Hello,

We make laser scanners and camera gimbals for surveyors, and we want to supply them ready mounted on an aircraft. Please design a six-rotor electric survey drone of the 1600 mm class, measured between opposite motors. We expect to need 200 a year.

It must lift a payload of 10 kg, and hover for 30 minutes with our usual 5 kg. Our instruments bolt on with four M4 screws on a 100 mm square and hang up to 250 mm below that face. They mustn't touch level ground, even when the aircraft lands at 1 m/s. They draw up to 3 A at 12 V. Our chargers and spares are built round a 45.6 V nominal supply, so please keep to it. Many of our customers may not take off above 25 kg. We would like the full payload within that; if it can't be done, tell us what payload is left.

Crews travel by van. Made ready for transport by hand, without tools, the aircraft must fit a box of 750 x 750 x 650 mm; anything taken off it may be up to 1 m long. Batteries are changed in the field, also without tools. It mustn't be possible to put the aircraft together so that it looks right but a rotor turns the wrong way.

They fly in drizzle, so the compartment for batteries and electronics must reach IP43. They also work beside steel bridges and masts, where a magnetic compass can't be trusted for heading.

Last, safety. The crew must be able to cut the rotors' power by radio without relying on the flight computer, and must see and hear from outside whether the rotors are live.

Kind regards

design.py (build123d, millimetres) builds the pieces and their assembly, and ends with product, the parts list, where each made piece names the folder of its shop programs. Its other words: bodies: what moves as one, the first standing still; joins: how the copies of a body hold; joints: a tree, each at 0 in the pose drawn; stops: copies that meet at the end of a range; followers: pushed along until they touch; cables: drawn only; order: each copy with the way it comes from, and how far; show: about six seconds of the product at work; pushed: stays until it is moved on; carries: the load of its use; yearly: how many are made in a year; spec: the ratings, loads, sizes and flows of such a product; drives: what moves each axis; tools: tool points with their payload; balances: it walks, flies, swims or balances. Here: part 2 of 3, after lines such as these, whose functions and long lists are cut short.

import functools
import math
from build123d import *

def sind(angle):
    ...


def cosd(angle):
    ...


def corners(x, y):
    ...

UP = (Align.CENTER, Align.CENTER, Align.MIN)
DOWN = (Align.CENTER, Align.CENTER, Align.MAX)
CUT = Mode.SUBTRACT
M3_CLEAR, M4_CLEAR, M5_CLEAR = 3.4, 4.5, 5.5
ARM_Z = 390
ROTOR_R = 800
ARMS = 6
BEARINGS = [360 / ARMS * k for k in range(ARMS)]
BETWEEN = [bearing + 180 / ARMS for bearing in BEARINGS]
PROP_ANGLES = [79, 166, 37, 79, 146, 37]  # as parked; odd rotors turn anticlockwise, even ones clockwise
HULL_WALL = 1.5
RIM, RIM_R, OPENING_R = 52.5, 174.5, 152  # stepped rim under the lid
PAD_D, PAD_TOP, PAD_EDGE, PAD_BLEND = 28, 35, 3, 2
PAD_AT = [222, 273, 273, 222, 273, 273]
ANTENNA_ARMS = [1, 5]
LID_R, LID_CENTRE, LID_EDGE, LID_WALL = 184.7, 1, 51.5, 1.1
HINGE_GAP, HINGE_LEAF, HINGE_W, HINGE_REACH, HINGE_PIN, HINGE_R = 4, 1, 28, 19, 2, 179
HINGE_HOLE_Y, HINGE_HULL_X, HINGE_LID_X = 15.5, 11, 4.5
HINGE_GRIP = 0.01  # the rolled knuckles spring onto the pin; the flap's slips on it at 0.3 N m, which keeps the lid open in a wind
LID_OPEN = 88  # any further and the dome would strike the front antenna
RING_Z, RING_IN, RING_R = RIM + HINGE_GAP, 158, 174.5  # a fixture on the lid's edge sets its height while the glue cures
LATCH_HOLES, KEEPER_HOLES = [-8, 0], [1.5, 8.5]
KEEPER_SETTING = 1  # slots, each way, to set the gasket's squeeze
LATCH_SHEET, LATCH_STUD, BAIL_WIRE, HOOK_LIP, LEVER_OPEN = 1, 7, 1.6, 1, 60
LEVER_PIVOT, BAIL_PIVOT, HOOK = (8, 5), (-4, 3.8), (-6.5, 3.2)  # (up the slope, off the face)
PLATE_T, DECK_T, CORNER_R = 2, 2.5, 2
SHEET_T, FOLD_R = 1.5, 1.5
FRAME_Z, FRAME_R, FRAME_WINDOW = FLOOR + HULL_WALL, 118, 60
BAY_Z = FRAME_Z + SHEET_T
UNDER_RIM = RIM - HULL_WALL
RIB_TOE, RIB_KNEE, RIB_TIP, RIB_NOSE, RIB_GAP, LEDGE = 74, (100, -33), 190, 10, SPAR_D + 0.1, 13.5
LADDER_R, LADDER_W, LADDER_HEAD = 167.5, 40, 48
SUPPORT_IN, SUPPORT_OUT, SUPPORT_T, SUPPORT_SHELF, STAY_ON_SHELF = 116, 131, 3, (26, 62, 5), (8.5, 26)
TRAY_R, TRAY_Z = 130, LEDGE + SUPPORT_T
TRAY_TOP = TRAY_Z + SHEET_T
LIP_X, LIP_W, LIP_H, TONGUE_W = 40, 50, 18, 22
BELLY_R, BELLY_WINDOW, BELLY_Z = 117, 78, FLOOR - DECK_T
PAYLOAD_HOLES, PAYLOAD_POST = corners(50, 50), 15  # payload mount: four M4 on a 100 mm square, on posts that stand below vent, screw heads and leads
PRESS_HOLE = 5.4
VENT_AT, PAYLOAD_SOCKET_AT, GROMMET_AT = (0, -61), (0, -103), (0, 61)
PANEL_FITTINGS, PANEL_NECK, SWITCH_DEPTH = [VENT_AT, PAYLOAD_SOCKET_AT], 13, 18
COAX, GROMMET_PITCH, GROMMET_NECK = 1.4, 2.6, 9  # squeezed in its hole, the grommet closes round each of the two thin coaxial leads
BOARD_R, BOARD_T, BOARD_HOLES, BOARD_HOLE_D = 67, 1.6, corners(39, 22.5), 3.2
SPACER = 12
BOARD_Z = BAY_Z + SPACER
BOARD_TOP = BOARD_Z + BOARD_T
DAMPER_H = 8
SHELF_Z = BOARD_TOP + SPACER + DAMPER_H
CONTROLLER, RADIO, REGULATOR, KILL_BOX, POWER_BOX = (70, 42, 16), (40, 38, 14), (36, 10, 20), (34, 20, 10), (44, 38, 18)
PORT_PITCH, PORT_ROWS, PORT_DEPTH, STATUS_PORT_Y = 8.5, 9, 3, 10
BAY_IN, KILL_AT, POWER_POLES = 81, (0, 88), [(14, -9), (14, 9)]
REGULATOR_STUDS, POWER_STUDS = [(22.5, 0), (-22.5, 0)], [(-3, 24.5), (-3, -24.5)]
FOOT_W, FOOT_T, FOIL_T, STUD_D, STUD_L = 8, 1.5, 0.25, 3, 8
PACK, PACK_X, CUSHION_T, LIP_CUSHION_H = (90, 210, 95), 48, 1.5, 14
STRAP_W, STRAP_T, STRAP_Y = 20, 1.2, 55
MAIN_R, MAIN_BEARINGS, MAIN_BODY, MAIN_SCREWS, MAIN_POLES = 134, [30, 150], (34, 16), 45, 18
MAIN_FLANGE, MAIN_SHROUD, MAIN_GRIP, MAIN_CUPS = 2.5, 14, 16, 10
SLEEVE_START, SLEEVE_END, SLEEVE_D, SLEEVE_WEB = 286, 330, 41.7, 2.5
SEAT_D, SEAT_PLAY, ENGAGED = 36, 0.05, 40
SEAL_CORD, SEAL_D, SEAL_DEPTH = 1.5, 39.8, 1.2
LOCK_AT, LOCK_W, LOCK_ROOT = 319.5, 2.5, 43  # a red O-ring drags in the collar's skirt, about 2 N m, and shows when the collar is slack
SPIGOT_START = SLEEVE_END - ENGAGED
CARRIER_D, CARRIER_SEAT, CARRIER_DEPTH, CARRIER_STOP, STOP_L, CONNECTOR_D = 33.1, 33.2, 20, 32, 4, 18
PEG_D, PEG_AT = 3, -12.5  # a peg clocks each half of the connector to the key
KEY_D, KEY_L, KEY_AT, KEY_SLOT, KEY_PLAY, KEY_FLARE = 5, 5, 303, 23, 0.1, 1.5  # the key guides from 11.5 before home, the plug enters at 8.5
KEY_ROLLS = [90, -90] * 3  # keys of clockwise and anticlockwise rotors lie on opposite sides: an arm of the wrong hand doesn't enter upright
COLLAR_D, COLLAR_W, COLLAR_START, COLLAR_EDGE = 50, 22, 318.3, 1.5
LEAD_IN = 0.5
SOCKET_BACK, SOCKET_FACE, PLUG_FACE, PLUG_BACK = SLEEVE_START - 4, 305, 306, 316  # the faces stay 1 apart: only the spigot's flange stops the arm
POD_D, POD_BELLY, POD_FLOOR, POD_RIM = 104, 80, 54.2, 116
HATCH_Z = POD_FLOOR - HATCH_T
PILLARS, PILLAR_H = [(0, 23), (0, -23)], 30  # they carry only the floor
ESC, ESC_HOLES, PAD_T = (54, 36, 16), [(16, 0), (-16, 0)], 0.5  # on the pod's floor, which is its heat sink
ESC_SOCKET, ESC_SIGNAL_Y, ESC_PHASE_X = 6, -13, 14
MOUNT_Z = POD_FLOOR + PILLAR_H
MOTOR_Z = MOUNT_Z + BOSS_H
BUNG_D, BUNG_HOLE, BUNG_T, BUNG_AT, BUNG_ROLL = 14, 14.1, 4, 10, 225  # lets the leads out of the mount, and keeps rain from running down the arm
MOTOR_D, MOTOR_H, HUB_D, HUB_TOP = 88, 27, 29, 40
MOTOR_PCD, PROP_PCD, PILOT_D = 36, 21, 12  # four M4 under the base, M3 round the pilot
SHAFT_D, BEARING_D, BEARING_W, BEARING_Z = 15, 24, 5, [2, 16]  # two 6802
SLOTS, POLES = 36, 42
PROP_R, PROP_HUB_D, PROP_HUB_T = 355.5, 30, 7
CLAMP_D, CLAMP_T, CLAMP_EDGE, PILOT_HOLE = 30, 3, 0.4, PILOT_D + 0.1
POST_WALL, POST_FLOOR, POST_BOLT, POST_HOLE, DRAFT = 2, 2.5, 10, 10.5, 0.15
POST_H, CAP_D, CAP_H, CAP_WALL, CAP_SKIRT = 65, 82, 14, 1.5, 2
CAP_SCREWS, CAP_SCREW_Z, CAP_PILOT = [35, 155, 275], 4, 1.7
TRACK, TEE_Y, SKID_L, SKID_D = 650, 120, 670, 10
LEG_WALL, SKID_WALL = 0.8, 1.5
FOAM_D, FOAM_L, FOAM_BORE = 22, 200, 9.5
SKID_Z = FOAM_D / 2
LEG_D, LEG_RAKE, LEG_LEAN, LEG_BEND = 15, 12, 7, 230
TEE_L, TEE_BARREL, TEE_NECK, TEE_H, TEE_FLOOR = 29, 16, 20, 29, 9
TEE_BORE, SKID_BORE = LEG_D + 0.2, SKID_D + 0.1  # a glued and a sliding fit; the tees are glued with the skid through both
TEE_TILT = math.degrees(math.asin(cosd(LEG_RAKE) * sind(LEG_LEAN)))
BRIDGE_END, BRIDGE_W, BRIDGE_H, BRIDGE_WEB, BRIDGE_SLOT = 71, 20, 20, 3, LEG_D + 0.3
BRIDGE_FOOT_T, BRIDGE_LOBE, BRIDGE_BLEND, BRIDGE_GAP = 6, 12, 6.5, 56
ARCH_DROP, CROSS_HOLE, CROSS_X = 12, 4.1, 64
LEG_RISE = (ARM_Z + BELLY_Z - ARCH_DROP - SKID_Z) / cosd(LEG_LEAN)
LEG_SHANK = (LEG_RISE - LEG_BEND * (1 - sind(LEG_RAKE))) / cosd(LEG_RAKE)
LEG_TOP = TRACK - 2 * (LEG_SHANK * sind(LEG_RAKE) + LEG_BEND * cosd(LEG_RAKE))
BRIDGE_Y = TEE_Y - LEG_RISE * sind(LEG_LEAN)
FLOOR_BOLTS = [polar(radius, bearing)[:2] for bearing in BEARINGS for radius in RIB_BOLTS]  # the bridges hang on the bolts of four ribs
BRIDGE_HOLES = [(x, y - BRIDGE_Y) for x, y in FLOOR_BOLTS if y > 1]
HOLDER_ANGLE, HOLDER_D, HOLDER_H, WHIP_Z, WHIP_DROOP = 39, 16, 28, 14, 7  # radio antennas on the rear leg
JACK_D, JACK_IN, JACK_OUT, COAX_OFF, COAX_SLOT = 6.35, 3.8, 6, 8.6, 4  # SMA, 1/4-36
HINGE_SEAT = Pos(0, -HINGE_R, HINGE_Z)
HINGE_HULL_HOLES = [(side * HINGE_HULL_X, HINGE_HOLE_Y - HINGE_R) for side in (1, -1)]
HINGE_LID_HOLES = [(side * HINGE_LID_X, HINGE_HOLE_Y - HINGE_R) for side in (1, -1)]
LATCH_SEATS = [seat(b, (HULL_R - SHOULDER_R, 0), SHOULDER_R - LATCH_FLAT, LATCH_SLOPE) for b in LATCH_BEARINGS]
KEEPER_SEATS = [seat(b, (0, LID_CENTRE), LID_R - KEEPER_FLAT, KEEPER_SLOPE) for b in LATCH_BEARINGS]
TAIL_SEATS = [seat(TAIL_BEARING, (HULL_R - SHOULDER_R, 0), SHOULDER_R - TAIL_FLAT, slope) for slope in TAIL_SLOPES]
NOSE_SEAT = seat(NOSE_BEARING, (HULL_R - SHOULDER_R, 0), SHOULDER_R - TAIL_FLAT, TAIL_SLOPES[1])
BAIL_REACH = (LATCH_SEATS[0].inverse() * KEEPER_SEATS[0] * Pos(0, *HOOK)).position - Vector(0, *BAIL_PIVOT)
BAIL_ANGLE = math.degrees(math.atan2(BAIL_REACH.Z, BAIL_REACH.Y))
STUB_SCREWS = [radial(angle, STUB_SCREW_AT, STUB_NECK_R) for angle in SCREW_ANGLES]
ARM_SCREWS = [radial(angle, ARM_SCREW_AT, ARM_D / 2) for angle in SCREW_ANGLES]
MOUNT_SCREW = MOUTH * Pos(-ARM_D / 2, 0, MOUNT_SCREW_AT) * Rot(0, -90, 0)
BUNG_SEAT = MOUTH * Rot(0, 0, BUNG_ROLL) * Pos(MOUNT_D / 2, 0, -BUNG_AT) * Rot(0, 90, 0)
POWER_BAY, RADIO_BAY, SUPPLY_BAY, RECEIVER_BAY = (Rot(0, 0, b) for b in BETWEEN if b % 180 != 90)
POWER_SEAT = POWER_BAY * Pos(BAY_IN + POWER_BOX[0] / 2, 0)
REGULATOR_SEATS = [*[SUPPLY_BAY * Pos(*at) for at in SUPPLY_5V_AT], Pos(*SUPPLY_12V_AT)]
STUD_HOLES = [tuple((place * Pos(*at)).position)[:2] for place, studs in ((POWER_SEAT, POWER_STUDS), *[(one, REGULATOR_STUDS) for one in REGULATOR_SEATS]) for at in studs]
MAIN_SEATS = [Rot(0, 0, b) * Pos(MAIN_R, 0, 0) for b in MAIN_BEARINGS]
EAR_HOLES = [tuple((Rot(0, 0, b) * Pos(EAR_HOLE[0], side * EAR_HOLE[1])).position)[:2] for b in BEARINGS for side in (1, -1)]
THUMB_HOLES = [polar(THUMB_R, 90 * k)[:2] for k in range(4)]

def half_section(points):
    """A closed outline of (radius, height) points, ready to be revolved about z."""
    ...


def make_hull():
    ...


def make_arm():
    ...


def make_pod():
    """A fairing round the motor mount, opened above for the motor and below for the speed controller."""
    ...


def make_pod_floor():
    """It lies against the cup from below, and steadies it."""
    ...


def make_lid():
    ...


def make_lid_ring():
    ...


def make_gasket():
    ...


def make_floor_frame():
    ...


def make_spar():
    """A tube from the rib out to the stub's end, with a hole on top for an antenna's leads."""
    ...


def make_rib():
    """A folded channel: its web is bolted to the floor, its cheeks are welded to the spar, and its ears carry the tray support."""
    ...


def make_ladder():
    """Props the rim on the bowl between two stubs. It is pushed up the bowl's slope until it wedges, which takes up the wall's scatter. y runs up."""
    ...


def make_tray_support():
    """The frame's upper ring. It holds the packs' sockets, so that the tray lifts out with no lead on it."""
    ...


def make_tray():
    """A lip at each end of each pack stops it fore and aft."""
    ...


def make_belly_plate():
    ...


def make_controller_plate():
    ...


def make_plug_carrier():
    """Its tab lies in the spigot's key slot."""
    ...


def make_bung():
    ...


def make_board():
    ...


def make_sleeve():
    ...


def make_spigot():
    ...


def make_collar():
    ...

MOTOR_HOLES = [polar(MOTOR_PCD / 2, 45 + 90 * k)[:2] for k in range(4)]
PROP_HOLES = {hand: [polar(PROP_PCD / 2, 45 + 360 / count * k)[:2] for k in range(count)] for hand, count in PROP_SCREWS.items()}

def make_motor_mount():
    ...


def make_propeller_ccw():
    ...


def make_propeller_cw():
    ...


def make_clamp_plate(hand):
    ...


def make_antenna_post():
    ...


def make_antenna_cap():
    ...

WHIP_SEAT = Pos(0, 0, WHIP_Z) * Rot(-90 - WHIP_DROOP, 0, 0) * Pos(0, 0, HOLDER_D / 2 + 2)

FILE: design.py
def make_whip_holder():
    """A saddle on the rear leg with an upright and a rearward antenna seat."""
    leg = Rot(LEG_LEAN, 0, 0) * Rot(0, LEG_RAKE + HOLDER_ANGLE, 0)
    with BuildPart() as holder:
        with Locations(leg):
            Cylinder(LEG_D / 2 + 2, 22)
            Box(LEG_D, 2 * LEG_D, 30, align=(Align.MIN, Align.CENTER, Align.CENTER), mode=CUT)
        Cylinder(HOLDER_D / 2 - 1, HOLDER_H, align=UP)
        with Locations(WHIP_SEAT):
            Cylinder(5.5, HOLDER_D / 2 + 2, align=DOWN)
        with Locations(leg * Pos(LEG_BEND, 0, 0) * Rot(90, 0, 0)):
            Torus(LEG_BEND, LEG_D / 2 + 0.1, mode=CUT)
        with Locations(WHIP_SEAT, Pos(0, 0, HOLDER_H)):
            Cylinder((JACK_D + 0.25) / 2, JACK_IN + 0.2, align=DOWN, mode=CUT)
        # both coaxial leads are laid into an open slot under the upright jack, which is then filled with sealant
        with Locations((-COAX_SLOT / 2, 0, 2)):
            Box(HOLDER_D, COAX_SLOT, HOLDER_H - JACK_IN - 2, align=(Align.MIN, Align.CENTER, Align.MIN), mode=CUT)
        with Locations(WHIP_SEAT):
            Cylinder(3 / 2, HOLDER_D / 2 + 4, align=DOWN, mode=CUT)
    return holder.part


# ======================================================================== landing gear
ARCH_HOLES = [Pos(side * CROSS_X, 0, LEG_RISE) * Rot(90 - LEG_LEAN, 0, 0) for side in (1, -1)]  # along z of these places; they lie level once the bow leans


def make_leg_arch():
    """A left and a right leg in one, standing on the two skids' axes."""
    foot = Vector(sind(LEG_RAKE), 0, cosd(LEG_RAKE))
    start = Vector(-TRACK / 2, 0, 0) + foot * TEE_FLOOR
    with BuildPart() as arch:
        with BuildLine(Plane.XZ) as path:
            shank = PolarLine((start.X, start.Z), LEG_SHANK - TEE_FLOOR, 90 - LEG_RAKE)
            rise = JernArc(shank @ 1, shank % 1, LEG_BEND, LEG_RAKE - 90)
            top = PolarLine(rise @ 1, LEG_TOP, 0)
            fall = JernArc(top @ 1, top % 1, LEG_BEND, LEG_RAKE - 90)
            PolarLine(fall @ 1, LEG_SHANK - TEE_FLOOR, LEG_RAKE - 90)
        with BuildSketch(Plane(start, x_dir=(0, 1, 0), z_dir=foot)):
            Circle(LEG_D / 2)
            Circle(LEG_D / 2 - LEG_WALL, mode=CUT)
        sweep(path=path.line)
        with Locations(*ARCH_HOLES):
            Cylinder(CROSS_HOLE / 2, 2 * LEG_D, mode=CUT)
    return arch.part


def bridge_plan():
    """The channel's back, with a lobe for each floor screw."""
    with BuildSketch() as plan:
        Rectangle(2 * BRIDGE_END, BRIDGE_W)
        with Locations(*BRIDGE_HOLES):
            Circle(BRIDGE_LOBE / 2)
        fillet([v for v in plan.vertices() if abs(abs(v.Y) - BRIDGE_W / 2) < 0.01 and abs(v.X) < BRIDGE_END - 1], BRIDGE_BLEND)
    return plan.sketch


def make_leg_bridge():
    """A channel that hangs from z = 0, open below and along x."""
    with BuildPart() as bridge:
        Box(2 * BRIDGE_END, BRIDGE_W, BRIDGE_H, align=DOWN)
        extrude(bridge_plan(), BRIDGE_FOOT_T, dir=(0, 0, -1))
        with Locations((0, 0, -BRIDGE_WEB)):
            Box(2 * BRIDGE_END, BRIDGE_SLOT, BRIDGE_H, align=DOWN, mode=CUT)
        with Locations((0, 0, -BRIDGE_FOOT_T)):
            Box(BRIDGE_GAP, BRIDGE_W, BRIDGE_H, align=DOWN, mode=CUT)
        with Locations(*BRIDGE_HOLES):
            Hole(5 / 2, BRIDGE_FOOT_T)
        with Locations((CROSS_X, 0, -ARCH_DROP), (-CROSS_X, 0, -ARCH_DROP)):
            Cylinder(CROSS_HOLE / 2, BRIDGE_W, rotation=(90, 0, 0), mode=CUT)
    return bridge.part


def tee_form():
    """The tee before boring: the skid runs along y, the leg stands on z and leans toward -y."""
    with BuildPart() as neck:
        revolve(half_section([(0, -4), (5, -4), (TEE_NECK / 2, 7), (TEE_NECK / 2, TEE_H), (0, TEE_H)]), Axis.Z)
    with BuildPart() as form:
        Cylinder(TEE_BARREL / 2, TEE_L, rotation=(90, 0, 0))
        with Locations(Rot(TEE_TILT, 0, 0)):
            add(neck.part)
    return form.part


def make_tee():
    with BuildPart() as tee:
        add(tee_form())
        Cylinder(SKID_BORE / 2, TEE_L, rotation=(90, 0, 0), mode=CUT)
        with Locations(Rot(TEE_TILT, 0, 0) * Pos(0, 0, TEE_FLOOR)):
            Cylinder(TEE_BORE / 2, TEE_H, align=UP, mode=CUT)
        with Locations(Rot(TEE_TILT, 0, 0) * Pos(0, 0, TEE_H)):
            Cone(0, TEE_BORE / 2 + LEAD_IN, TEE_BORE / 2 + LEAD_IN, align=DOWN, mode=CUT)
        Cylinder(3 / 2, TEE_BARREL, align=DOWN, mode=CUT)
    return tee.part


def make_skid():
    with BuildPart() as skid:
        with BuildSketch():
            Circle(SKID_D / 2)
            Circle(SKID_D / 2 - SKID_WALL, mode=CUT)
        extrude(amount=SKID_L / 2, both=True)
    return skid.part


def make_skid_sleeve():
    with BuildPart() as sleeve:
        with BuildSketch():
            Circle(FOAM_D / 2)
            Circle(FOAM_BORE / 2, mode=CUT)
        extrude(amount=FOAM_L)
    return sleeve.part


# ======================================================================== bought: fasteners
def hex_socket(top, across, depth):
    with BuildSketch(Plane.XY.offset(top)) as socket:
        RegularPolygon(across / 2, 6, major_radius=False)
    return extrude(socket.sketch, -depth, mode=Mode.PRIVATE)


def make_button_screw(d, length):
    head, high = 1.9 * d if d < 6 else 1.75 * d, 0.55 * d
    with BuildPart() as screw:
        revolve(half_section([(0, -length), (0.38 * d, -length), (d / 2, 0.12 * d - length), (d / 2, 0), (head / 2, 0), (head / 2, 0.15 * high),
                              (0.45 * head, 0.42 * high), (0.35 * head, 0.76 * high), (0.23 * head, high), (0, high)]), Axis.Z)
        add(hex_socket(high, 0.62 * d, 0.65 * high), mode=CUT)
    return screw.part


def make_sunk_screw(d, length):
    with BuildPart() as screw:
        revolve(half_section([(0, -length), (0.4 * d, -length), (d / 2, 0.1 * d - length), (d / 2, -0.62 * d), (1.12 * d, 0), (0, 0)]), Axis.Z)
        add(hex_socket(0, 0.62 * d, 0.4 * d), mode=CUT)
    return screw.part


def make_cap_screw(d, length, head, high):
    with BuildPart() as screw:
        Cylinder(d / 2, length, align=DOWN)
        Cylinder(head / 2, high, align=UP)
        add(hex_socket(high, 0.8 * d, high / 2), mode=CUT)
    return screw.part


def make_tapping_screw():
    with BuildPart() as screw:
        revolve(half_section([(0, -6.5), (0.2, -6.5), (1.1, -4.7), (1.1, 0), (2.1, 0), (2.1, 1), (1.4, 1.8), (0, 1.8)]), Axis.Z)
    return screw.part


def make_set_screw():
    with BuildPart() as screw:
        Cylinder(3 / 2, 3, align=DOWN)
        add(hex_socket(0, 1.5, 1.2), mode=CUT)
    return screw.part


def make_hollow_bolt():
    with BuildPart() as bolt:
        Cylinder(POST_BOLT / 2, 10, align=DOWN)
        Cylinder(8, 3, align=UP)
        add(hex_socket(3, 6, 13), mode=CUT)
    return bolt.part


def make_thumb_screw():
    with BuildPart() as screw:
        Cylinder(2, 8, align=DOWN)
        Cylinder(4, 6, align=UP)
        with Locations((0, 0, 6)):
            Cylinder(8, 3.5, align=UP)
    return screw.part


def make_nut(d, across, high, ring=0):
    with BuildPart() as nut:
        with BuildSketch():
            RegularPolygon(across / 2, 6, major_radius=False)
        extrude(amount=high)
        if ring:
            Cylinder(0.45 * across, high + ring, align=UP)
        Hole(d / 2)
    return nut.part


def make_press_nut():
    with BuildPart() as nut:
        Cylinder(7.9 / 2, 2, align=UP)
        Cylinder(PRESS_HOLE / 2, 0.9, align=DOWN)
        Hole(2)
    return nut.part


def make_stud():
    """A press-in stud, flush with the sheet's far face at z = 0."""
    with BuildPart() as stud:
        Cylinder(STUD_D / 2, STUD_L, align=UP)
        chamfer(stud.edges().sort_by(Axis.Z)[-1], 0.12 * STUD_D)
    return stud.part


def make_standoff(d, across, high, stud):
    """Hexagon standoff on z = 0, tapped below; above it has a stud, or without one it is tapped through."""
    with BuildPart() as standoff:
        with BuildSketch():
            RegularPolygon(across / 2, 6, major_radius=False)
        extrude(amount=high)
        if stud:
            Cylinder(d / 2, high + stud, align=UP)
        Cylinder(d / 2, 2.5 * d if stud else high, align=UP, mode=CUT)
    return standoff.part


def make_pin(d, length):
    with BuildPart() as pin:
        Cylinder(d / 2, length, align=UP)
        chamfer(pin.edges().filter_by(GeomType.CIRCLE), d / 10)
    return pin.part


def make_o_ring(seat_d):
    with BuildPart() as ring:
        Torus((seat_d - 0.15 + SEAL_CORD) / 2, SEAL_CORD / 2)  # as stretched over its seat
    return ring.part


def make_skid_plug():
    bore = SKID_D / 2 - SKID_WALL
    ribs = [corner for z in (-10, -7, -4) for corner in ((bore - 0.7, z), (bore + 0.04, z + 1.5), (bore + 0.04, z + 2), (bore - 0.7, z + 2))]
    with BuildPart() as plug:
        revolve(half_section([(0, -10), *ribs, (bore - 0.7, 0), (6, 0), (6, 1.5), (4.5, 2.5), (0, 2.5)]), Axis.Z)
    return plug.part


# ======================================================================== bought: motor, standing on its base at z = 0
def make_motor_base():
    with BuildPart() as base:
        seat, lip = BEARING_D / 2, BEARING_D / 2 - 1.2
        low, high = BEARING_Z[0] + BEARING_W, BEARING_Z[1]
        revolve(half_section([(seat, 0), (23, 0), (23, 7), (29, 7), (29, 17), (27.5, 17), (27.5, 9), (seat + 2, 9), (seat + 2, high + BEARING_W),
                              (seat, high + BEARING_W), (seat, high), (lip, high), (lip, low), (seat, low)]), Axis.Z)
        with Locations(*MOTOR_HOLES):
            Cylinder(4 / 2, 8, align=UP, mode=CUT)
    return base.part


def make_motor_stator():
    with BuildPart() as stator:
        with Locations((0, 0, 13)):
            Cylinder(32.5, 8)
            with PolarLocations(35.5, SLOTS):
                Box(7, 5, 13)
            with PolarLocations(39.5, SLOTS):
                Box(1.8, 5.6, 8)
        Hole(29)
    return stator.part


def make_motor_bearing():
    with BuildPart() as bearing:
        Cylinder(BEARING_D / 2, BEARING_W, align=UP)
        Hole(SHAFT_D / 2)
    return bearing.part


def make_motor_bell(hand):
    """Bell with its magnets, shaft, retaining ring and propeller seat."""
    can, shaft, top = MOTOR_D / 2, SHAFT_D / 2 - 0.02, BEARING_Z[1] + BEARING_W
    pilot = HUB_TOP + PROP_HUB_T + CLAMP_T - 0.5
    with BuildPart() as bell:
        revolve(half_section([
            (0, 0.9), (8.7, 0.9), (8.7, BEARING_Z[0] - 0.05), (shaft, BEARING_Z[0] - 0.05), (shaft, top), (8.7, top), (8.7, 24), (can - 1.4, 24), (can - 1.4, 6),
            (can, 6), (can, MOTOR_H - 1.5), (can - 1.5, MOTOR_H), (20, MOTOR_H), (19, MOTOR_H + 1.5), (HUB_D / 2, MOTOR_H + 1.5), (HUB_D / 2, HUB_TOP),
            (PILOT_D / 2, HUB_TOP), (PILOT_D / 2, pilot - LEAD_IN), (PILOT_D / 2 - LEAD_IN, pilot), (4, pilot), (4, pilot - 15), (0, pilot - 15)]), Axis.Z)
        with Locations((0, 0, 13)), PolarLocations(can - 2.2, POLES):
            Box(2, 5, 9)
        with BuildSketch(Plane.XY.offset(MOTOR_H)) as panels:
            Circle(can - 4)
            Circle(22, mode=CUT)
            with PolarLocations(0, 4, angular_range=180):
                Rectangle(MOTOR_D, 4, mode=CUT)
        extrude(amount=-1, mode=CUT)
        with Locations((0, 0, MOTOR_H - 2)), PolarLocations(36, 8, 22.5):
            Box(2.5, 16, 4, mode=CUT)
        with Locations(*[(x, y, HUB_TOP) for x, y in PROP_HOLES[hand]]):
            Cylinder(3 / 2, 8, align=DOWN, mode=CUT)
    return bell.part


def make_speed_controller():
    """Stands on its heat spreader. Keyed sockets: supply and throttle in the outer end, the three phases in one side."""
    with BuildPart() as controller:
        Box(*ESC, align=UP)
        fillet(controller.edges().filter_by(Axis.Z), 2)
        end, side = Plane.YZ.offset(ESC[0] / 2), Plane.XZ.offset(-ESC[1] / 2 + ESC_SOCKET)
        for face, across, size in ((end, 0, (16, 8)), (end, ESC_SIGNAL_Y, (5, 4)), (side, ESC_PHASE_X, (20, 8))):
            extrude(face * Pos(across, ESC[2] / 2) * keyed(*size), ESC_SOCKET, dir=-face.z_dir, mode=CUT)
        with Locations(*ESC_HOLES):
            Cylinder(3 / 2, 6, align=UP, mode=CUT)
    return controller.part


def make_thermal_pad():
    with BuildPart() as pad:
        Box(ESC[0] - 4, ESC[1] - 2, PAD_T, align=UP)
        with Locations(*ESC_HOLES):
            Hole(M4_CLEAR / 2)
    return pad.part


# ======================================================================== bought: electrics
def make_flight_controller():
    """With a row of keyed sockets in each long side, and one more in its end."""
    with BuildPart() as case:
        Box(*CONTROLLER, align=UP)
        fillet(case.edges().filter_by(Axis.Z), 1.5)
        with Locations((0, 0, CONTROLLER[2] / 2)), GridLocations(PORT_PITCH, CONTROLLER[1], 8, 2):
            Box(6.5, 2 * PORT_DEPTH, 4, mode=CUT)
        with Locations((CONTROLLER[0] / 2, STATUS_PORT_Y, CONTROLLER[2] / 2)):
            Box(2 * PORT_DEPTH, 6.5, 4, mode=CUT)
    return case.part


def make_module(size, sockets, rows=1):
    """A boxed module with rows of keyed sockets in its top."""
    with BuildPart() as case:
        Box(*size, align=UP)
        fillet(case.edges().filter_by(Axis.Z), 2)
        with Locations((0, 0, size[2])), GridLocations(PORT_PITCH, PORT_ROWS, sockets, rows):
            Box(4.5, 7, 2 * PORT_DEPTH, mode=CUT)
    return case.part


def make_foot(size, studs, thick):
    """A power module's base plate with its two ears; or, thinner, the thermal foil under it."""
    with BuildPart() as foot:
        with BuildSketch():
            RectangleRounded(*size[:2], 2)
            SlotCenterPoint((Vector(studs[0]) + Vector(studs[1])) / 2, studs[0], FOOT_W)
            with Locations(*studs):
                Circle(M3_CLEAR / 2, mode=CUT)
        extrude(amount=thick)
    return foot.part


def make_regulator():
    with BuildPart() as case:
        add([make_module(REGULATOR, 3), make_foot(REGULATOR, REGULATOR_STUDS, FOOT_T)])
    return case.part


def make_power_switch():
    """With two sockets for 8 mm pins beside the small ones."""
    with BuildPart() as case:
        add([make_module(POWER_BOX, 2), make_foot(POWER_BOX, POWER_STUDS, FOOT_T)])
        with Locations(*[(x, y, POWER_BOX[2]) for x, y in POWER_POLES]):
            Hole(8 / 2, 2 * PORT_DEPTH)
    return case.part


def make_pack():
    with BuildPart() as pack:
        Box(*PACK, align=UP)
        fillet(pack.edges().filter_by(Axis.Y).group_by(Axis.Z)[-1], 5)
    return pack.part


def make_cushion(width, length):
    with BuildPart() as cushion:
        Box(width, length, CUSHION_T, align=UP)
    return cushion.part


def make_strap():
    with BuildPart() as strap:
        with BuildSketch(Plane.XZ) as loop:
            with Locations((0, -SHEET_T)):
                Rectangle(PACK[0], PACK[2] + CUSHION_T + SHEET_T, align=(Align.CENTER, Align.MIN))
            fillet(loop.vertices().group_by(Axis.Y)[-1], 5)
            inside = loop.sketch_local
            offset(amount=STRAP_T)
            add(inside, mode=CUT)
        extrude(amount=STRAP_W / 2, both=True)
    return strap.part


def keyed(width, depth):
    """A plug's outline, with two corners cut off."""
    with BuildSketch() as outline:
        Rectangle(width, depth)
        chamfer(outline.vertices().group_by(Axis.X)[0], depth / 4)
    return outline.sketch


def make_main_socket():
    with BuildPart() as socket:
        with BuildSketch():
            SlotOverall(MAIN_SCREWS + 9, MAIN_BODY[1] + 3)
            with GridLocations(MAIN_SCREWS, 1, 2, 1):
                Circle(M3_CLEAR / 2, mode=CUT)
        extrude(amount=MAIN_FLANGE)
        with BuildSketch(Plane.XY.offset(-MAIN_CUPS)):
            RectangleRounded(*MAIN_BODY, CORNER_R)
        extrude(amount=MAIN_CUPS + MAIN_FLANGE + MAIN_SHROUD)
        extrude(Pos(0, 0, MAIN_FLANGE + 2) * keyed(MAIN_BODY[0] - 2.4, MAIN_BODY[1] - 2.4), MAIN_SHROUD, mode=CUT)
    return socket.part


def make_main_plug():
    with BuildPart() as plug:
        with BuildSketch():
            RectangleRounded(*MAIN_BODY, CORNER_R)
        extrude(amount=MAIN_GRIP)
        extrude(keyed(MAIN_BODY[0] - 2.34, MAIN_BODY[1] - 2.34), 2.2 - MAIN_SHROUD)
    return plug.part


def d_shape(radius):
    """The connector's keyed outline."""
    with BuildSketch() as outline:
        Circle(radius)
        with Locations((radius - 2, 0)):
            Rectangle(radius, 2 * radius, align=(Align.MIN, Align.CENTER), mode=CUT)
    return outline.sketch


def make_arm_socket():
    """Keyed 2 + 2 pole socket; its flange lies on z = 0."""
    face = SOCKET_FACE - SLEEVE_START - SLEEVE_WEB
    with BuildPart() as socket:
        Cylinder(15, 1.3, align=UP)
        Cylinder(CONNECTOR_D / 2, face, align=UP)
        Cylinder(CONNECTOR_D / 2 - 0.05, SLEEVE_START + SLEEVE_WEB - SOCKET_BACK, align=DOWN)
        with Locations((PEG_AT, 0, 0)):
            Cylinder(PEG_D / 2 - 0.05, SLEEVE_WEB, align=DOWN)
        extrude(Pos(0, 0, face) * d_shape(7.5), 9, dir=(0, 0, -1), mode=CUT)
    return socket.part


def make_arm_plug():
    """Its mate, with the flange's face on z = 0. The nose has 0.4 of play and a lead-in, and the contacts float in it."""
    flange = SPIGOT_START + CARRIER_DEPTH - PLATE_T - PLUG_FACE
    with BuildPart() as plug:
        Cylinder(15, flange, align=UP)
        Cylinder(CONNECTOR_D / 2 - 0.05, PLUG_BACK - PLUG_FACE, align=UP)
        with Locations((PEG_AT, 0, flange)):
            Cylinder(PEG_D / 2 - 0.05, PLATE_T, align=UP)
        extrude(d_shape(7.1), 9.5, dir=(0, 0, -1))
        chamfer(plug.edges().group_by(Axis.Z)[0], 1)
    return plug.part


def make_panel_fitting(head, bore):
    """A vent or socket with its head on z = 0 and an M12 neck below."""
    with BuildPart() as fitting:
        Cylinder(8.5, head, align=UP)
        chamfer(fitting.edges().sort_by(Axis.Z)[-1], 1)
        Cylinder(6, PANEL_NECK, align=DOWN)
        with Locations((0, 0, head if bore > 7 else head - 1)):
            Cylinder(bore / 2, 7 if bore > 7 else 20, align=DOWN, mode=CUT)
    return fitting.part


def make_grommet():
    grip = BAY_Z - BELLY_Z
    with BuildPart() as grommet:
        revolve(half_section([(0, -1.5), (5.5, -1.5), (5.5, 0), (GROMMET_NECK / 2, 0), (GROMMET_NECK / 2, grip), (5.5, grip), (5.5, grip + 1.5), (0, grip + 1.5)]), Axis.Z)
        with GridLocations(GROMMET_PITCH, 1, 2, 1):
            Hole(COAX / 2)
    return grommet.part


def make_switch():
    """A sealed button with its bezel on z = 0 and an M12 neck below."""
    with BuildPart() as switch:
        revolve(half_section([(0, -SWITCH_DEPTH), (5, -SWITCH_DEPTH), (5, -PANEL_NECK), (6, -PANEL_NECK), (6, 0), (8.5, 0), (8.5, 2), (7, 3.5), (4.5, 3.5), (4.5, 5.5), (0, 6)]), Axis.Z)
    return switch.part


def make_lamp():
    """A sealed lamp and sounder with its lens on z = 0 and an M12 neck below."""
    with BuildPart() as lamp:
        Cylinder(8.5, 6, align=UP)
        fillet(lamp.edges().sort_by(Axis.Z)[-1], 4)
        Cylinder(6, PANEL_NECK, align=DOWN)
    return lamp.part


def make_damper():
    with BuildPart() as damper:
        revolve(half_section([(0, 0), (4, 0), (4, 1), (2.5, 2.2), (2.5, 3), (4, 4), (4, DAMPER_H), (0, DAMPER_H)]), Axis.Z)
        Cylinder(3 / 2, 6, align=DOWN)
        with Locations((0, 0, DAMPER_H)):
            Cylinder(3 / 2, 4.5, align=DOWN, mode=CUT)
    return damper.part


def make_patch_antenna():
    with BuildPart() as antenna:
        Cylinder(30, 2, align=UP)
        Box(36, 36, 7, align=UP)
    return antenna.part


def make_whip(d, length):
    with BuildPart() as whip:
        Cone(d / 2, d / 2 - 0.6, length, align=UP)
        fillet(whip.edges().sort_by(Axis.Z)[-1], d / 3)
        Cylinder(JACK_D / 2, JACK_OUT + 0.5, align=UP, mode=CUT)
    return whip.part


def make_jack():
    with BuildPart() as jack:
        with Locations((0, 0, -JACK_IN)):
            Cylinder(JACK_D / 2, JACK_IN + JACK_OUT, align=UP)
        with Locations((0, 0, JACK_OUT)):
            Hole(4.6 / 2, 2)
    return jack.part


# ======================================================================== bought: hinge and draw latch
def hinge_lug(start, end, inner):
    """A sector beside the hinge pin; angles count from outward toward up."""
    with BuildSketch(Plane.YZ) as lug:
        Polygon(*[(-r * cosd(a), r * sind(a)) for r, a in ((inner, start), (inner, end), (3.2, end), (3.2, start))], align=None)
    return lug.sketch


def make_hinge_leaf(side):
    """Half of the stop hinge, about the x axis: side -1 lies on the hull, side 1 under the lid's ring."""
    knuckle, middle, stop = HINGE_GAP / 2, HINGE_W / 2, 30
    with BuildPart() as leaf:
        with Locations((0, HINGE_REACH / 2, side * (knuckle - HINGE_LEAF / 2))):
            Box(HINGE_W, HINGE_REACH, HINGE_LEAF)
        if side > 0:
            with GridLocations(HINGE_W + middle, 1, 2, 1):
                Box(HINGE_W, 2 * knuckle + 1, 8, mode=CUT)
            Cylinder(knuckle, middle, rotation=(0, 90, 0))
            extrude(hinge_lug(stop, stop + 30, 1.5), middle / 2, both=True)
        else:
            Cylinder(knuckle, HINGE_W, rotation=(0, 90, 0))
            extrude(hinge_lug(stop - LID_OPEN - 28, stop - LID_OPEN, 1.5), HINGE_W / 2, both=True)
            Cylinder(knuckle + 0.2, middle + 0.2, rotation=(0, 90, 0), mode=CUT)
        Cylinder((HINGE_PIN - HINGE_GRIP) / 2, HINGE_W, rotation=(0, 90, 0), mode=CUT)
        with Locations((0, HINGE_HOLE_Y)), GridLocations(2 * (HINGE_LID_X if side > 0 else HINGE_HULL_X), 1, 2, 1):
            Hole(3.2 / 2)
    return leaf.part

def make_latch_base():
    with BuildPart() as base:
        Box(12.4, 24, LATCH_SHEET, align=UP)
        with GridLocations(9, 1, 2, 1), Locations((0, LEVER_PIVOT[0], 0)):
            Box(LATCH_SHEET, 3.6, LEVER_PIVOT[1], align=UP)
            with Locations((0, 0, LEVER_PIVOT[1])):
                Cylinder(1.8, LATCH_SHEET, rotation=(0, 90, 0))
        with Locations((0, *LEVER_PIVOT)):
            Cylinder(1, 12.4, rotation=(0, 90, 0))
        with Locations(*[(0, y) for y in LATCH_HOLES]):
            Cylinder(3 / 2, LATCH_STUD, align=DOWN)
    return base.part


def make_latch_lever():
    """Closed, it rests on the base with the bail's pivot past centre."""
    y, z = LEVER_PIVOT
    with BuildPart() as lever:
        with BuildSketch(Plane.YZ):
            Polygon((y, z - 3), (y, z + 3), (-20, z + 3), (-20, z + 1.5), (-11, LATCH_SHEET), (-6, LATCH_SHEET), align=None)
            with Locations(LEVER_PIVOT):
                Circle(3)
                Circle(1.03, mode=CUT)
            with Locations(BAIL_PIVOT):
                Circle(BAIL_WIRE / 2 + 0.05, mode=CUT)
        extrude(amount=6.2, both=True)
        Box(10.2, 60, z + 2, align=UP, mode=CUT)
    return lever.part


def make_latch_bail():
    with BuildPart() as bail:
        with BuildLine() as wire:
            FilletPolyline((4.5, 0), (8, 0), (8, BAIL_REACH.length), (-8, BAIL_REACH.length), (-8, 0), (-4.5, 0), radius=1.5)
        with BuildSketch(Plane.YZ.offset(4.5)):
            Circle(BAIL_WIRE / 2)
        sweep(path=wire.line)
    return bail.part


def make_latch_keeper():
    y, z = HOOK
    with BuildPart() as keeper:
        with Locations((0, 0.5)):
            Box(12, 25, LATCH_SHEET, align=UP)
        with BuildSketch(Plane.YZ):
            Polygon((-12, 0), (y, 0), (y, z + BAIL_WIRE / 2), (y + HOOK_LIP, z + BAIL_WIRE / 2), (y + HOOK_LIP, z + 2), (y - 2.5, z + 2), (-12, 2), align=None)
            with Locations(HOOK):
                Circle(BAIL_WIRE / 2, mode=CUT)
        extrude(amount=4, both=True)
        with BuildSketch(), Locations(*[(0, y) for y in KEEPER_HOLES]):
            SlotCenterToCenter(2 * KEEPER_SETTING, 3.2, rotation=90)
        extrude(amount=LATCH_SHEET, mode=CUT)
    return keeper.part


# ======================================================================== where each copy stands
HULL = Pos(0, 0, ARM_Z)
FLIP = Rot(180, 0, 0)
ON_ARM = [HULL * Rot(0, 0, bearing) for bearing in BEARINGS]
ON_POD = [arm * Pos(ROTOR_R, 0, 0) for arm in ON_ARM]
ON_MOTOR = [pod * Pos(0, 0, MOTOR_Z) for pod in ON_POD]
ON_ROTOR = [motor * Rot(0, 0, parked - bearing) for motor, parked, bearing in zip(ON_MOTOR, PROP_ANGLES, BEARINGS)]
ON_POST = [ON_ARM[k] * Pos(PAD_AT[k], 0, PAD_TOP) * Rot(0, 0, -120) for k in ANTENNA_ARMS]
ON_LATCH = [HULL * place for place in LATCH_SEATS]
ON_KEEPER = [HULL * place for place in KEEPER_SEATS]
ON_MAIN = [HULL * place * Pos(0, 0, TRAY_Z) * Rot(0, 0, 90) for place in MAIN_SEATS]
ON_RADIO, ON_RECEIVER = (HULL * bay * Pos(BAY_IN + RADIO[0] / 2, 0, BAY_Z) for bay in (RADIO_BAY, RECEIVER_BAY))
ON_POWER, *ON_REGULATOR = (HULL * place * Pos(0, 0, BAY_Z + FOIL_T) for place in (POWER_SEAT, *REGULATOR_SEATS))
ON_KILL = HULL * Pos(*KILL_AT, BAY_Z)
ON_BUTTON, *ON_LAMP = (HULL * place for place in (*TAIL_SEATS, NOSE_SEAT))
ON_BRIDGE = [HULL * Rot(0, 0, a) * Pos(0, BRIDGE_Y, BELLY_Z) for a in (0, 180)]
ON_ARCH = [Rot(0, 0, a) * Pos(0, TEE_Y, SKID_Z) * Rot(LEG_LEAN, 0, 0) for a in (0, 180)]
FEET = [(-1, 1), (1, 1), (-1, -1), (1, -1)]  # signs of x and y; the first two belong to the rear bow
ON_LEG = [Pos(x * TRACK / 2, y * TEE_Y, SKID_Z) * Rot(y * LEG_LEAN, 0, 0) * Rot(0, 0, 90 + 90 * x) for x, y in FEET]
TEE_ROLL = math.degrees(math.atan(math.tan(math.radians(LEG_RAKE)) / cosd(LEG_LEAN)))
ON_TEE = [Pos(x * TRACK / 2, y * TEE_Y, SKID_Z) * Rot(0, -x * TEE_ROLL, 0) * Rot(0, 0, 90 - 90 * y) for x, y in FEET]
SKID_ENDS = [Pos(x * TRACK / 2, 0, SKID_Z) * Rot(-90 * y, 0, 0) for y in (-1, 1) for x in (-1, 1)]
PROP_TOP = HUB_TOP + PROP_HUB_T
WHITE_ARMS = 4


def along_arm(distance):
    return [arm * Pos(distance, 0, 0) * Rot(0, 90, 0) * Rot(0, 0, roll) for arm, roll in zip(ON_ARM, KEY_ROLLS)]


def in_hull(points, z, turn=Location()):
    return [HULL * Pos(x, y, z) * turn for x, y in points]


def on_each(places, points, z, turn=Location()):
    return [place * Pos(x, y, z) * turn for place in places for x, y in points]


def on_rear_leg(angle, aside=0, above=0):
    """A point beside the rear leg's bend, so many degrees past its start."""
    turned, radius = LEG_RAKE + angle, LEG_BEND + above
    x = LEG_SHANK * sind(LEG_RAKE) + LEG_BEND * cosd(LEG_RAKE) - radius * cosd(turned)
    return (ON_LEG[0] * Pos(x, aside, LEG_RISE - LEG_BEND + radius * sind(turned))).position


CENTRE = [(0, 0)]
MAIN_HOLES, CROSS_HOLES = [(MAIN_SCREWS / 2, 0), (-MAIN_SCREWS / 2, 0)], [CROSS_X, -CROSS_X]
ON_HOLDER = Pos(on_rear_leg(HOLDER_ANGLE))
AT = {
    "Hull": [HULL],
    "Floor frame": in_hull(CENTRE, FRAME_Z),
    "Rib": ON_ARM,
    "Spar": ON_ARM,
    "Floor screw": in_hull(FLOOR_BOLTS, BAY_Z + SHEET_T),
    "Floor nut": in_hull([(x, y) for x, y in FLOOR_BOLTS if abs(y) < 1], BELLY_Z, FLIP),
    "Ladder bracket": [HULL * Rot(0, 0, b + 90) * Rot(90, 0, 0) * Pos(0, 0, LADDER_R) for b in BETWEEN],
    "Tray support": in_hull(CENTRE, LEDGE),
    "Press nut": in_hull(THUMB_HOLES, LEDGE, FLIP),
    "Ear nut": in_hull(EAR_HOLES, LEDGE - SHEET_T, FLIP),
    "Support screw": in_hull(EAR_HOLES, TRAY_Z),
    "Tray": in_hull(CENTRE, TRAY_Z),
    "Thumb screw": in_hull(THUMB_HOLES, TRAY_TOP),
    "Belly plate": in_hull(CENTRE, BELLY_Z),
    "Belly screw": in_hull(BOARD_HOLES, BELLY_Z, FLIP),
    "Payload post": in_hull(PAYLOAD_HOLES, BELLY_Z, FLIP),
    "Payload post screw": in_hull(PAYLOAD_HOLES, BAY_Z),
    "Payload screw": in_hull(PAYLOAD_HOLES, BELLY_Z - PAYLOAD_POST, FLIP),
    "Vent": in_hull([VENT_AT], BELLY_Z, FLIP),
    "Payload socket": in_hull([PAYLOAD_SOCKET_AT], BELLY_Z, FLIP),
    "Panel nut": in_hull(PANEL_FITTINGS, BAY_Z) + on_each([ON_BUTTON, *ON_LAMP], CENTRE, -HULL_WALL, FLIP),
    "Grommet": in_hull([GROMMET_AT], BELLY_Z),
    # electrics
    "Board standoff": in_hull(BOARD_HOLES, BAY_Z),
    "Power board": in_hull(CENTRE, BOARD_Z),
    "Upper standoff": in_hull(BOARD_HOLES, BOARD_TOP + SPACER, FLIP),
    "Damper": in_hull(BOARD_HOLES, BOARD_TOP + SPACER),
    "Controller plate": in_hull(CENTRE, SHELF_Z),
    "Damper screw": in_hull(BOARD_HOLES, SHELF_Z + PLATE_T),
    "Flight controller": in_hull(CENTRE, SHELF_Z + PLATE_T),
    "Radio": [ON_RADIO],
    "Satellite receiver": [ON_RECEIVER],
    "Regulator 5 V": ON_REGULATOR[:2],
    "Regulator 12 V": ON_REGULATOR[2:],
    "Power switch": [ON_POWER],
    "Kill receiver": [ON_KILL],
    "Module stud": in_hull(STUD_HOLES, FRAME_Z),
    "Module nut": in_hull(STUD_HOLES, BAY_Z + FOIL_T + FOOT_T),
    "Regulator foil": on_each(ON_REGULATOR, CENTRE, -FOIL_T),
    "Switch foil": on_each([ON_POWER], CENTRE, -FOIL_T),
    "Arming switch": [ON_BUTTON],
    "Bus lamp": ON_LAMP,
    "Main socket": ON_MAIN,
    "Main socket screw": on_each(ON_MAIN, MAIN_HOLES, MAIN_FLANGE),
    "Main socket nut": on_each(ON_MAIN, MAIN_HOLES, -SUPPORT_T, FLIP),
    "Main plug": on_each(ON_MAIN, CENTRE, MAIN_FLANGE + MAIN_SHROUD),
    "Pack cushion": in_hull([(PACK_X, 0), (-PACK_X, 0)], TRAY_TOP),
    "Lip cushion": [HULL * Pos(x, y, TRAY_Z + LIP_H - LIP_CUSHION_H / 2) * Rot(math.copysign(90, y), 0, 0) for x, y in corners(LIP_X, PACK[1] / 2 + FOLD_R)],
    "Battery pack": in_hull([(PACK_X, 0), (-PACK_X, 0)], TRAY_TOP + CUSHION_T),
    "Battery strap": in_hull(corners(PACK_X, STRAP_Y), TRAY_TOP),
    # antennas
    "Antenna post": ON_POST,
    "Post bolt": on_each(ON_POST, CENTRE, POST_FLOOR),
    "Post nut": on_each(ON_POST, CENTRE, -HULL_WALL, FLIP),
    "Satellite antenna": on_each(ON_POST, CENTRE, POST_H + POST_WALL),
    "Antenna cap": on_each(ON_POST, CENTRE, POST_H),
    "Cap screw": [post * Rot(0, 0, a) * Pos(CAP_D / 2, 0, POST_H + CAP_SCREW_Z) * Rot(0, 90, 0) for post in ON_POST for a in CAP_SCREWS],
    "Whip holder": [ON_HOLDER],
    "Antenna jack": [ON_HOLDER * Pos(0, 0, HOLDER_H), ON_HOLDER * WHIP_SEAT],
    "Stub antenna": [ON_HOLDER * Pos(0, 0, HOLDER_H)],
    "Whip antenna": [ON_HOLDER * WHIP_SEAT],
    # lid
    "Lid": [HULL],
    "Lid ring": in_hull(CENTRE, RING_Z),
    "Gasket": in_hull(CENTRE, RIM),
    "Hinge leaf": [HULL * HINGE_SEAT],
    "Hinge flap": [HULL * HINGE_SEAT],
    "Hinge pin": [HULL * HINGE_SEAT * Rot(0, 90, 0) * Pos(0, 0, -HINGE_W / 2)],
    "Hinge screw": in_hull(HINGE_HULL_HOLES, RIM + HINGE_LEAF) + in_hull(HINGE_LID_HOLES, RING_Z - HINGE_LEAF, FLIP),
    "Hinge nut": in_hull(HINGE_HULL_HOLES, UNDER_RIM, FLIP) + in_hull(HINGE_LID_HOLES, RING_Z + PLATE_T),
    "Latch base": ON_LATCH,
    "Latch lever": ON_LATCH,
    "Latch bail": [latch * Pos(0, *BAIL_PIVOT) * Rot(BAIL_ANGLE, 0, 0) for latch in ON_LATCH],
    "Latch nut": on_each(ON_LATCH, [(0, y) for y in LATCH_HOLES], -HULL_WALL, FLIP),
    "Latch keeper": ON_KEEPER,
    "Keeper screw": on_each(ON_KEEPER, [(0, y) for y in KEEPER_HOLES], LATCH_SHEET),
    "Keeper nut": on_each(ON_KEEPER, [(0, y) for y in KEEPER_HOLES], -LID_WALL, FLIP),
    # couplings and arms
    "Hull sleeve": along_arm(SLEEVE_START),
    "Lock ring": along_arm(LOCK_AT + LOCK_W / 2),
    "Key pin": [place * Pos(SLEEVE_D / 2 - 0.2 - KEY_L, 0, 0) * Rot(0, 90, 0) for place in along_arm(KEY_AT)],
    "Arm socket": along_arm(SLEEVE_START + SLEEVE_WEB),
    "Stub screw": [arm * screw for arm in ON_ARM for screw in STUB_SCREWS],
    "White arm": ON_ARM[:WHITE_ARMS],
    "Blue arm": ON_ARM[WHITE_ARMS:],
    "White pod": ON_POD[:WHITE_ARMS],
    "Blue pod": ON_POD[WHITE_ARMS:],
    "Collar": along_arm(COLLAR_START),
    "Arm spigot": along_arm(SPIGOT_START),
    "Plug carrier": along_arm(SPIGOT_START + CARRIER_DEPTH - PLATE_T),
    "Arm plug": along_arm(PLUG_FACE),
    "O-ring": along_arm(SLEEVE_END - SEAL_DEPTH / 2),
    "Arm screw": [arm * screw for arm in ON_ARM for screw in ARM_SCREWS],
    "Arm bung": [pod * BUNG_SEAT * Pos(0, 0, -BUNG_T) for pod in ON_POD],
    # drives
    "Motor mount": ON_POD,
    "Mount screw": [pod * MOUNT_SCREW for pod in ON_POD],
    "Pillar": on_each(ON_POD, PILLARS, POD_FLOOR),
    "Pod floor": on_each(ON_POD, CENTRE, HATCH_Z),
    "Pod screw": on_each(ON_POD, PILLARS, HATCH_Z, FLIP),
    "Motor screw": on_each(ON_POD, MOTOR_HOLES, MOUNT_Z, FLIP),
    "Thermal pad": on_each(ON_POD, CENTRE, POD_FLOOR),
    "Speed controller": on_each(ON_POD, CENTRE, POD_FLOOR + PAD_T),
    "Controller screw": on_each(ON_POD, ESC_HOLES, HATCH_Z, FLIP),
    "Motor base": ON_MOTOR,
    "Motor stator": ON_MOTOR,
    "Motor bearing": [motor * Pos(0, 0, z) for motor in ON_MOTOR for z in BEARING_Z],
    "Motor bell CCW": ON_ROTOR[::2],
    "Motor bell CW": ON_ROTOR[1::2],
    "Propeller CCW": on_each(ON_ROTOR[::2], CENTRE, HUB_TOP + PROP_HUB_T / 2),
    "Propeller CW": on_each(ON_ROTOR[1::2], CENTRE, HUB_TOP + PROP_HUB_T / 2),
    "Clamp plate CCW": on_each(ON_ROTOR[::2], CENTRE, PROP_TOP),
    "Clamp plate CW": on_each(ON_ROTOR[1::2], CENTRE, PROP_TOP),
    "Propeller screw": [screw for k, rotor in enumerate(ON_ROTOR) for screw in on_each([rotor], PROP_HOLES[-1 if k % 2 else 1], PROP_TOP + CLAMP_T)],
    "Hub screw": on_each(ON_ROTOR, CENTRE, PROP_TOP + CLAMP_T),
    # landing gear
    "Leg bridge": ON_BRIDGE,
    "Leg arch": ON_ARCH,
    "Cross bolt": on_each(ON_BRIDGE, [(x, BRIDGE_W / 2) for x in CROSS_HOLES], -ARCH_DROP, Rot(-90, 0, 0)),
    "Cross nut": on_each(ON_BRIDGE, [(x, -BRIDGE_W / 2) for x in CROSS_HOLES], -ARCH_DROP, Rot(90, 0, 0)),
    "Tee": ON_TEE,
    "Set screw": on_each(ON_TEE, CENTRE, -TEE_BARREL / 2, FLIP),
    "Skid": SKID_ENDS[:2],
    "Red skid sleeve": on_each(SKID_ENDS[:2], CENTRE, SKID_L / 2 - FOAM_L),
    "Black skid sleeve": on_each(SKID_ENDS[2:], CENTRE, SKID_L / 2 - FOAM_L),
    "Skid plug": on_each(SKID_ENDS, CENTRE, SKID_L / 2),
}


def copies(name, shape):
    return [place * shape for place in AT[name]]


if __name__ == "__main__":
    arm, pod, foam, regulator = make_arm(), make_pod(), make_skid_sleeve(), make_regulator()
    lock_nut, press_nut = make_nut(3, 5.5, 2.4, 1.6), make_press_nut()
    m3x5, m3x6, m3x8, m3x10 = (make_button_screw(3, length) for length in (5, 6, 8, 10))
    assembly = Compound(children=[
        *copies("Hull", make_hull()),  # Hull
        *copies("Floor frame", make_floor_frame()),  # Floor frame
        *copies("Rib", make_rib()),  # Rib
        *copies("Spar", make_spar()),  # Spar
        *copies("Floor screw", make_button_screw(5, 16)),  # Floor screw
        *copies("Floor nut", make_nut(5, 8, 4.7, 1.5)),  # Floor nut
        *copies("Ladder bracket", make_ladder()),  # Ladder bracket
        *copies("Tray support", make_tray_support()),  # Tray support
        *copies("Press nut", press_nut),  # Press nut
        *copies("Ear nut", press_nut),  # Ear nut
        *copies("Support screw", make_sunk_screw(4, 8)),  # Support screw
        *copies("Tray", make_tray()),  # Tray
        *copies("Thumb screw", make_thumb_screw()),  # Thumb screw
        *copies("Belly plate", make_belly_plate()),  # Belly plate
        *copies("Belly screw", make_button_screw(3, 12)),  # Belly screw
        *copies("Payload post", make_standoff(4, 8, PAYLOAD_POST, 0)),  # Payload post
        *copies("Payload post screw", make_button_screw(4, 12)),  # Payload post screw
        *copies("Payload screw", make_button_screw(4, 8)),  # Payload screw
        *copies("Vent", make_panel_fitting(5, 5)),  # Vent
        *copies("Payload socket", make_panel_fitting(8, 9)),  # Payload socket
        *copies("Panel nut", make_nut(12, 17, 5)),  # Panel nut
        *copies("Grommet", make_grommet()),  # Grommet
        *copies("Board standoff", make_standoff(3, 5.5, SPACER, 0)),  # Board standoff
        *copies("Power board", make_board()),  # Power board
        *copies("Upper standoff", make_standoff(3, 5.5, SPACER, 6)),  # Upper standoff
        *copies("Damper", make_damper()),  # Damper
        *copies("Controller plate", make_controller_plate()),  # Controller plate
        *copies("Damper screw", m3x6),  # Damper screw
        *copies("Flight controller", make_flight_controller()),  # Flight controller
        *copies("Radio", make_module(RADIO, 2)),  # Radio
        *copies("Satellite receiver", make_module(RADIO, 4)),  # Satellite receiver
        *copies("Regulator 5 V", regulator),  # Regulator 5 V
        *copies("Regulator 12 V", regulator),  # Regulator 12 V
        *copies("Power switch", make_power_switch()),  # Power switch
        *copies("Kill receiver", make_module(KILL_BOX, 3, 2)),  # Kill receiver
        *copies("Module stud", make_stud()),  # Module stud
        *copies("Module nut", lock_nut),  # Module nut
        *copies("Regulator foil", make_foot(REGULATOR, REGULATOR_STUDS, FOIL_T)),  # Regulator foil
        *copies("Switch foil", make_foot(POWER_BOX, POWER_STUDS, FOIL_T)),  # Switch foil
        *copies("Arming switch", make_switch()),  # Arming switch
        *copies("Bus lamp", make_lamp()),  # Bus lamp
        *copies("Main socket", make_main_socket()),  # Main socket
        *copies("Main socket screw", m3x10),  # Main socket screw
        *copies("Main socket nut", lock_nut),  # Main socket nut
        *copies("Main plug", make_main_plug()),  # Main plug
        *copies("Pack cushion", make_cushion(PACK[0] - 10, PACK[1] - 10)),  # Pack cushion
        *copies("Lip cushion", make_cushion(LIP_W, LIP_CUSHION_H)),  # Lip cushion
        *copies("Battery pack", make_pack()),  # Battery pack
        *copies("Battery strap", make_strap()),  # Battery strap
        *copies("Antenna post", make_antenna_post()),  # Antenna post
        *copies("Post bolt", make_hollow_bolt()),  # Post bolt
        *copies("Post nut", make_nut(POST_BOLT, 16, 5)),  # Post nut
        *copies("Satellite antenna", make_patch_antenna()),  # Satellite antenna
        *copies("Antenna cap", make_antenna_cap()),  # Antenna cap
        *copies("Cap screw", make_tapping_screw()),  # Cap screw
        *copies("Whip holder", make_whip_holder()),  # Whip holder
        *copies("Antenna jack", make_jack()),  # Antenna jack
        *copies("Stub antenna", make_whip(13, 15)),  # Stub antenna
        *copies("Whip antenna", make_whip(11, 150)),  # Whip antenna
        *copies("Lid", make_lid()),  # Lid
        *copies("Lid ring", make_lid_ring()),  # Lid ring
        *copies("Gasket", make_gasket()),  # Gasket
        *copies("Hinge leaf", make_hinge_leaf(-1)),  # Hinge leaf
        *copies("Hinge flap", make_hinge_leaf(1)),  # Hinge flap
        *copies("Hinge pin", make_pin(HINGE_PIN, HINGE_W)),  # Hinge pin
        *copies("Hinge screw", m3x8),  # Hinge screw
        *copies("Hinge nut", lock_nut),  # Hinge nut
        *copies("Latch base", make_latch_base()),  # Latch base
        *copies("Latch lever", make_latch_lever()),  # Latch lever
        *copies("Latch bail", make_latch_bail()),  # Latch bail
        *copies("Latch nut", lock_nut),  # Latch nut
        *copies("Latch keeper", make_latch_keeper()),  # Latch keeper
        *copies("Keeper screw", m3x8),  # Keeper screw
        *copies("Keeper nut", lock_nut),  # Keeper nut
        *copies("Hull sleeve", make_sleeve()),  # Hull sleeve
        *copies("Lock ring", make_o_ring(LOCK_ROOT)),  # Lock ring
        *copies("Key pin", make_pin(KEY_D, KEY_L)),  # Key pin
        *copies("Arm socket", make_arm_socket()),  # Arm socket
        *copies("Stub screw", m3x5),  # Stub screw
        *copies("White arm", arm),  # White arm
        *copies("Blue arm", arm),  # Blue arm
        *copies("White pod", pod),  # White pod
        *copies("Blue pod", pod),  # Blue pod
        *copies("Collar", make_collar()),  # Collar
        *copies("Arm spigot", make_spigot()),  # Arm spigot
        *copies("Plug carrier", make_plug_carrier()),  # Plug carrier
        *copies("Arm plug", make_arm_plug()),  # Arm plug
        *copies("O-ring", make_o_ring(SEAT_D)),  # O-ring
        *copies("Arm screw", m3x5),  # Arm screw
        *copies("Arm bung", make_bung()),  # Arm bung
        *copies("Motor mount", make_motor_mount()),  # Motor mount
        *copies("Mount screw", m3x5),  # Mount screw
        *copies("Pillar", make_standoff(3, 5.5, PILLAR_H, 6)),  # Pillar
        *copies("Pod floor", make_pod_floor()),  # Pod floor
        *copies("Pod screw", m3x6),  # Pod screw
        *copies("Motor screw", make_button_screw(4, 16)),  # Motor screw
        *copies("Thermal pad", make_thermal_pad()),  # Thermal pad
        *copies("Speed controller", make_speed_controller()),  # Speed controller
        *copies("Controller screw", m3x6),  # Controller screw
        *copies("Motor base", make_motor_base()),  # Motor base
        *copies("Motor stator", make_motor_stator()),  # Motor stator
        *copies("Motor bearing", make_motor_bearing()),  # Motor bearing
        *copies("Motor bell CCW", make_motor_bell(1)),  # Motor bell CCW
        *copies("Motor bell CW", make_motor_bell(-1)),  # Motor bell CW
        *copies("Propeller CCW", make_propeller_ccw()),  # Propeller CCW
        *copies("Propeller CW", make_propeller_cw()),  # Propeller CW
        *copies("Clamp plate CCW", make_clamp_plate(1)),  # Clamp plate CCW
        *copies("Clamp plate CW", make_clamp_plate(-1)),  # Clamp plate CW
        *copies("Propeller screw", make_sunk_screw(3, 16)),  # Propeller screw
        *copies("Hub screw", make_button_screw(8, 12)),  # Hub screw
        *copies("Leg bridge", make_leg_bridge()),  # Leg bridge
        *copies("Leg arch", make_leg_arch()),  # Leg arch
        *copies("Cross bolt", make_cap_screw(4, 30, 7, 4)),  # Cross bolt
        *copies("Cross nut", make_nut(4, 7, 3.2, 1.8)),  # Cross nut
        *copies("Tee", make_tee()),  # Tee
        *copies("Set screw", make_set_screw()),  # Set screw
        *copies("Skid", make_skid()),  # Skid
        *copies("Red skid sleeve", foam),  # Red skid sleeve
        *copies("Black skid sleeve", foam),  # Black skid sleeve
        *copies("Skid plug", make_skid_plug()),  # Skid plug
    ])


# ======================================================================== the product
ROTORS = range(1, ARMS + 1)
LATCHES = (1, 2)
ABOVE, BELOW = [0, 0, 1], [0, 0, -1]


def point(place, x=0, y=0, z=0):
    return [round(v, 3) for v in (place * Pos(x, y, z)).position]


def way(place, x=0, y=0, z=1):
    return [round(v, 5) for v in ((place * Pos(x, y, z)).position - place.position).normalized()]


def every(*names):
    return [f"{name}-{n + 1}" for name in names for n in range(len(AT[name]))]


def share(k, of, *names):
    """The copies that belong to the k-th of so many like units."""
    return [copy for name in names for copy in every(name)[(k - 1) * len(AT[name]) // of:k * len(AT[name]) // of]]


def place_of(copy):
    name, _, number = copy.rpartition("-")
    return AT[name][int(number) - 1]


def put(names, direction, travel):
    return [{"put": names, "from": direction, "travel": travel}]


def axial(names, travel, side=1):
    """Each copy goes in along its own z axis, as a screw does; those that point alike go in together."""
    ways = {}
    for copy in names:
        ways.setdefault(tuple(way(place_of(copy), z=side)), []).append(copy)
    return [{"put": same, "from": list(direction), "travel": travel} for direction, same in ways.items()]


def reached(names, travel, *moves):
    """Each copy comes by the given moves, and then goes on along its own z axis."""
    return [{"put": [copy], "path": [[round(travel * v, 3) for v in way(place_of(copy))], *moves]} for copy in names]


def group(name, first, *steps):
    return [{"group": name, "steps": [{"put": first}, *[step for some in steps for step in some]]}]


def thread(d, pitch, start, end, at=(0, 0), male=False):
    return {"male": male, "d": d, "pitch": pitch, "from": [*at, start], "to": [*at, end]}


def made(folder, material, finish, **more):
    return {"folder": folder, "material": material, "finish": finish, **more}


def bought(name, finish, grams, **more):
    return {"bought": name, "finish": finish, "grams": grams, **more}


def standard(name, finish="stainless steel"):
    return {"bought": name, "finish": finish}


def arm_copy(k):
    return every("White arm", "Blue arm")[k - 1]


def pod_copy(k):
    return every("White pod", "Blue pod")[k - 1]


def handed(name, k):
    """Rotor k's copy of a piece that comes in two hands."""
    return f"{name} {'CCW' if k % 2 else 'CW'}-{(k + 1) // 2}"


LAMINATE = "phenolic laminate"
ALUMINIUM, HARD_TUBE, SHEET, CASTING = "aluminium 6061-T6", "aluminium 7075-T6", "aluminium 5052-H32", "aluminium A356"
SPRING_TUBE = "alloy steel 42CrMo4"
WHITE, BLUE = "white paint", "#0a6fd0 paint"
CARBON, BLACK, BRIGHT, DARK = "#1d1d20 plastic", "black anodised", "aluminium", "blackened steel"
MOTOR = "brushless outrunner motor 8108, 100 rpm/V, 36 slots, 42 poles, 48 V 1400 W, hub tapped for four M3 (anticlockwise) or five (clockwise)"
SMA_PITCH = round(25.4 / 36, 3)
LATCH = "over-centre draw latch with wire bail and rear studs"
PIECES = {
    "Hull": made("hull", "PA6", WHITE, inside="#26282c plastic"),
    "Lid": made("lid", "ABS", "#00a2f4 paint"),
    "White arm": made("arm", ALUMINIUM, WHITE),
    "Blue arm": made("arm", ALUMINIUM, BLUE),
    "White pod": made("pod", "ABS", WHITE),
    "Blue pod": made("pod", "ABS", BLUE),
    "Pod floor": made("pod_floor", SHEET, BRIGHT),
    "Lid ring": made("lid_ring", LAMINATE, "#9db5a6 plastic"),
    "Gasket": made("gasket", "foam", "grey rubber"),  # soft EPDM sponge
    "Floor frame": made("floor_frame", ALUMINIUM, BRIGHT),
    "Rib": made("rib", SHEET, BRIGHT),
    "Spar": made("spar", ALUMINIUM, BRIGHT),
    "Ladder bracket": made("ladder", LAMINATE, CARBON),
    "Tray support": made("tray_support", ALUMINIUM, BRIGHT),
    "Tray": made("tray", SHEET, BRIGHT),
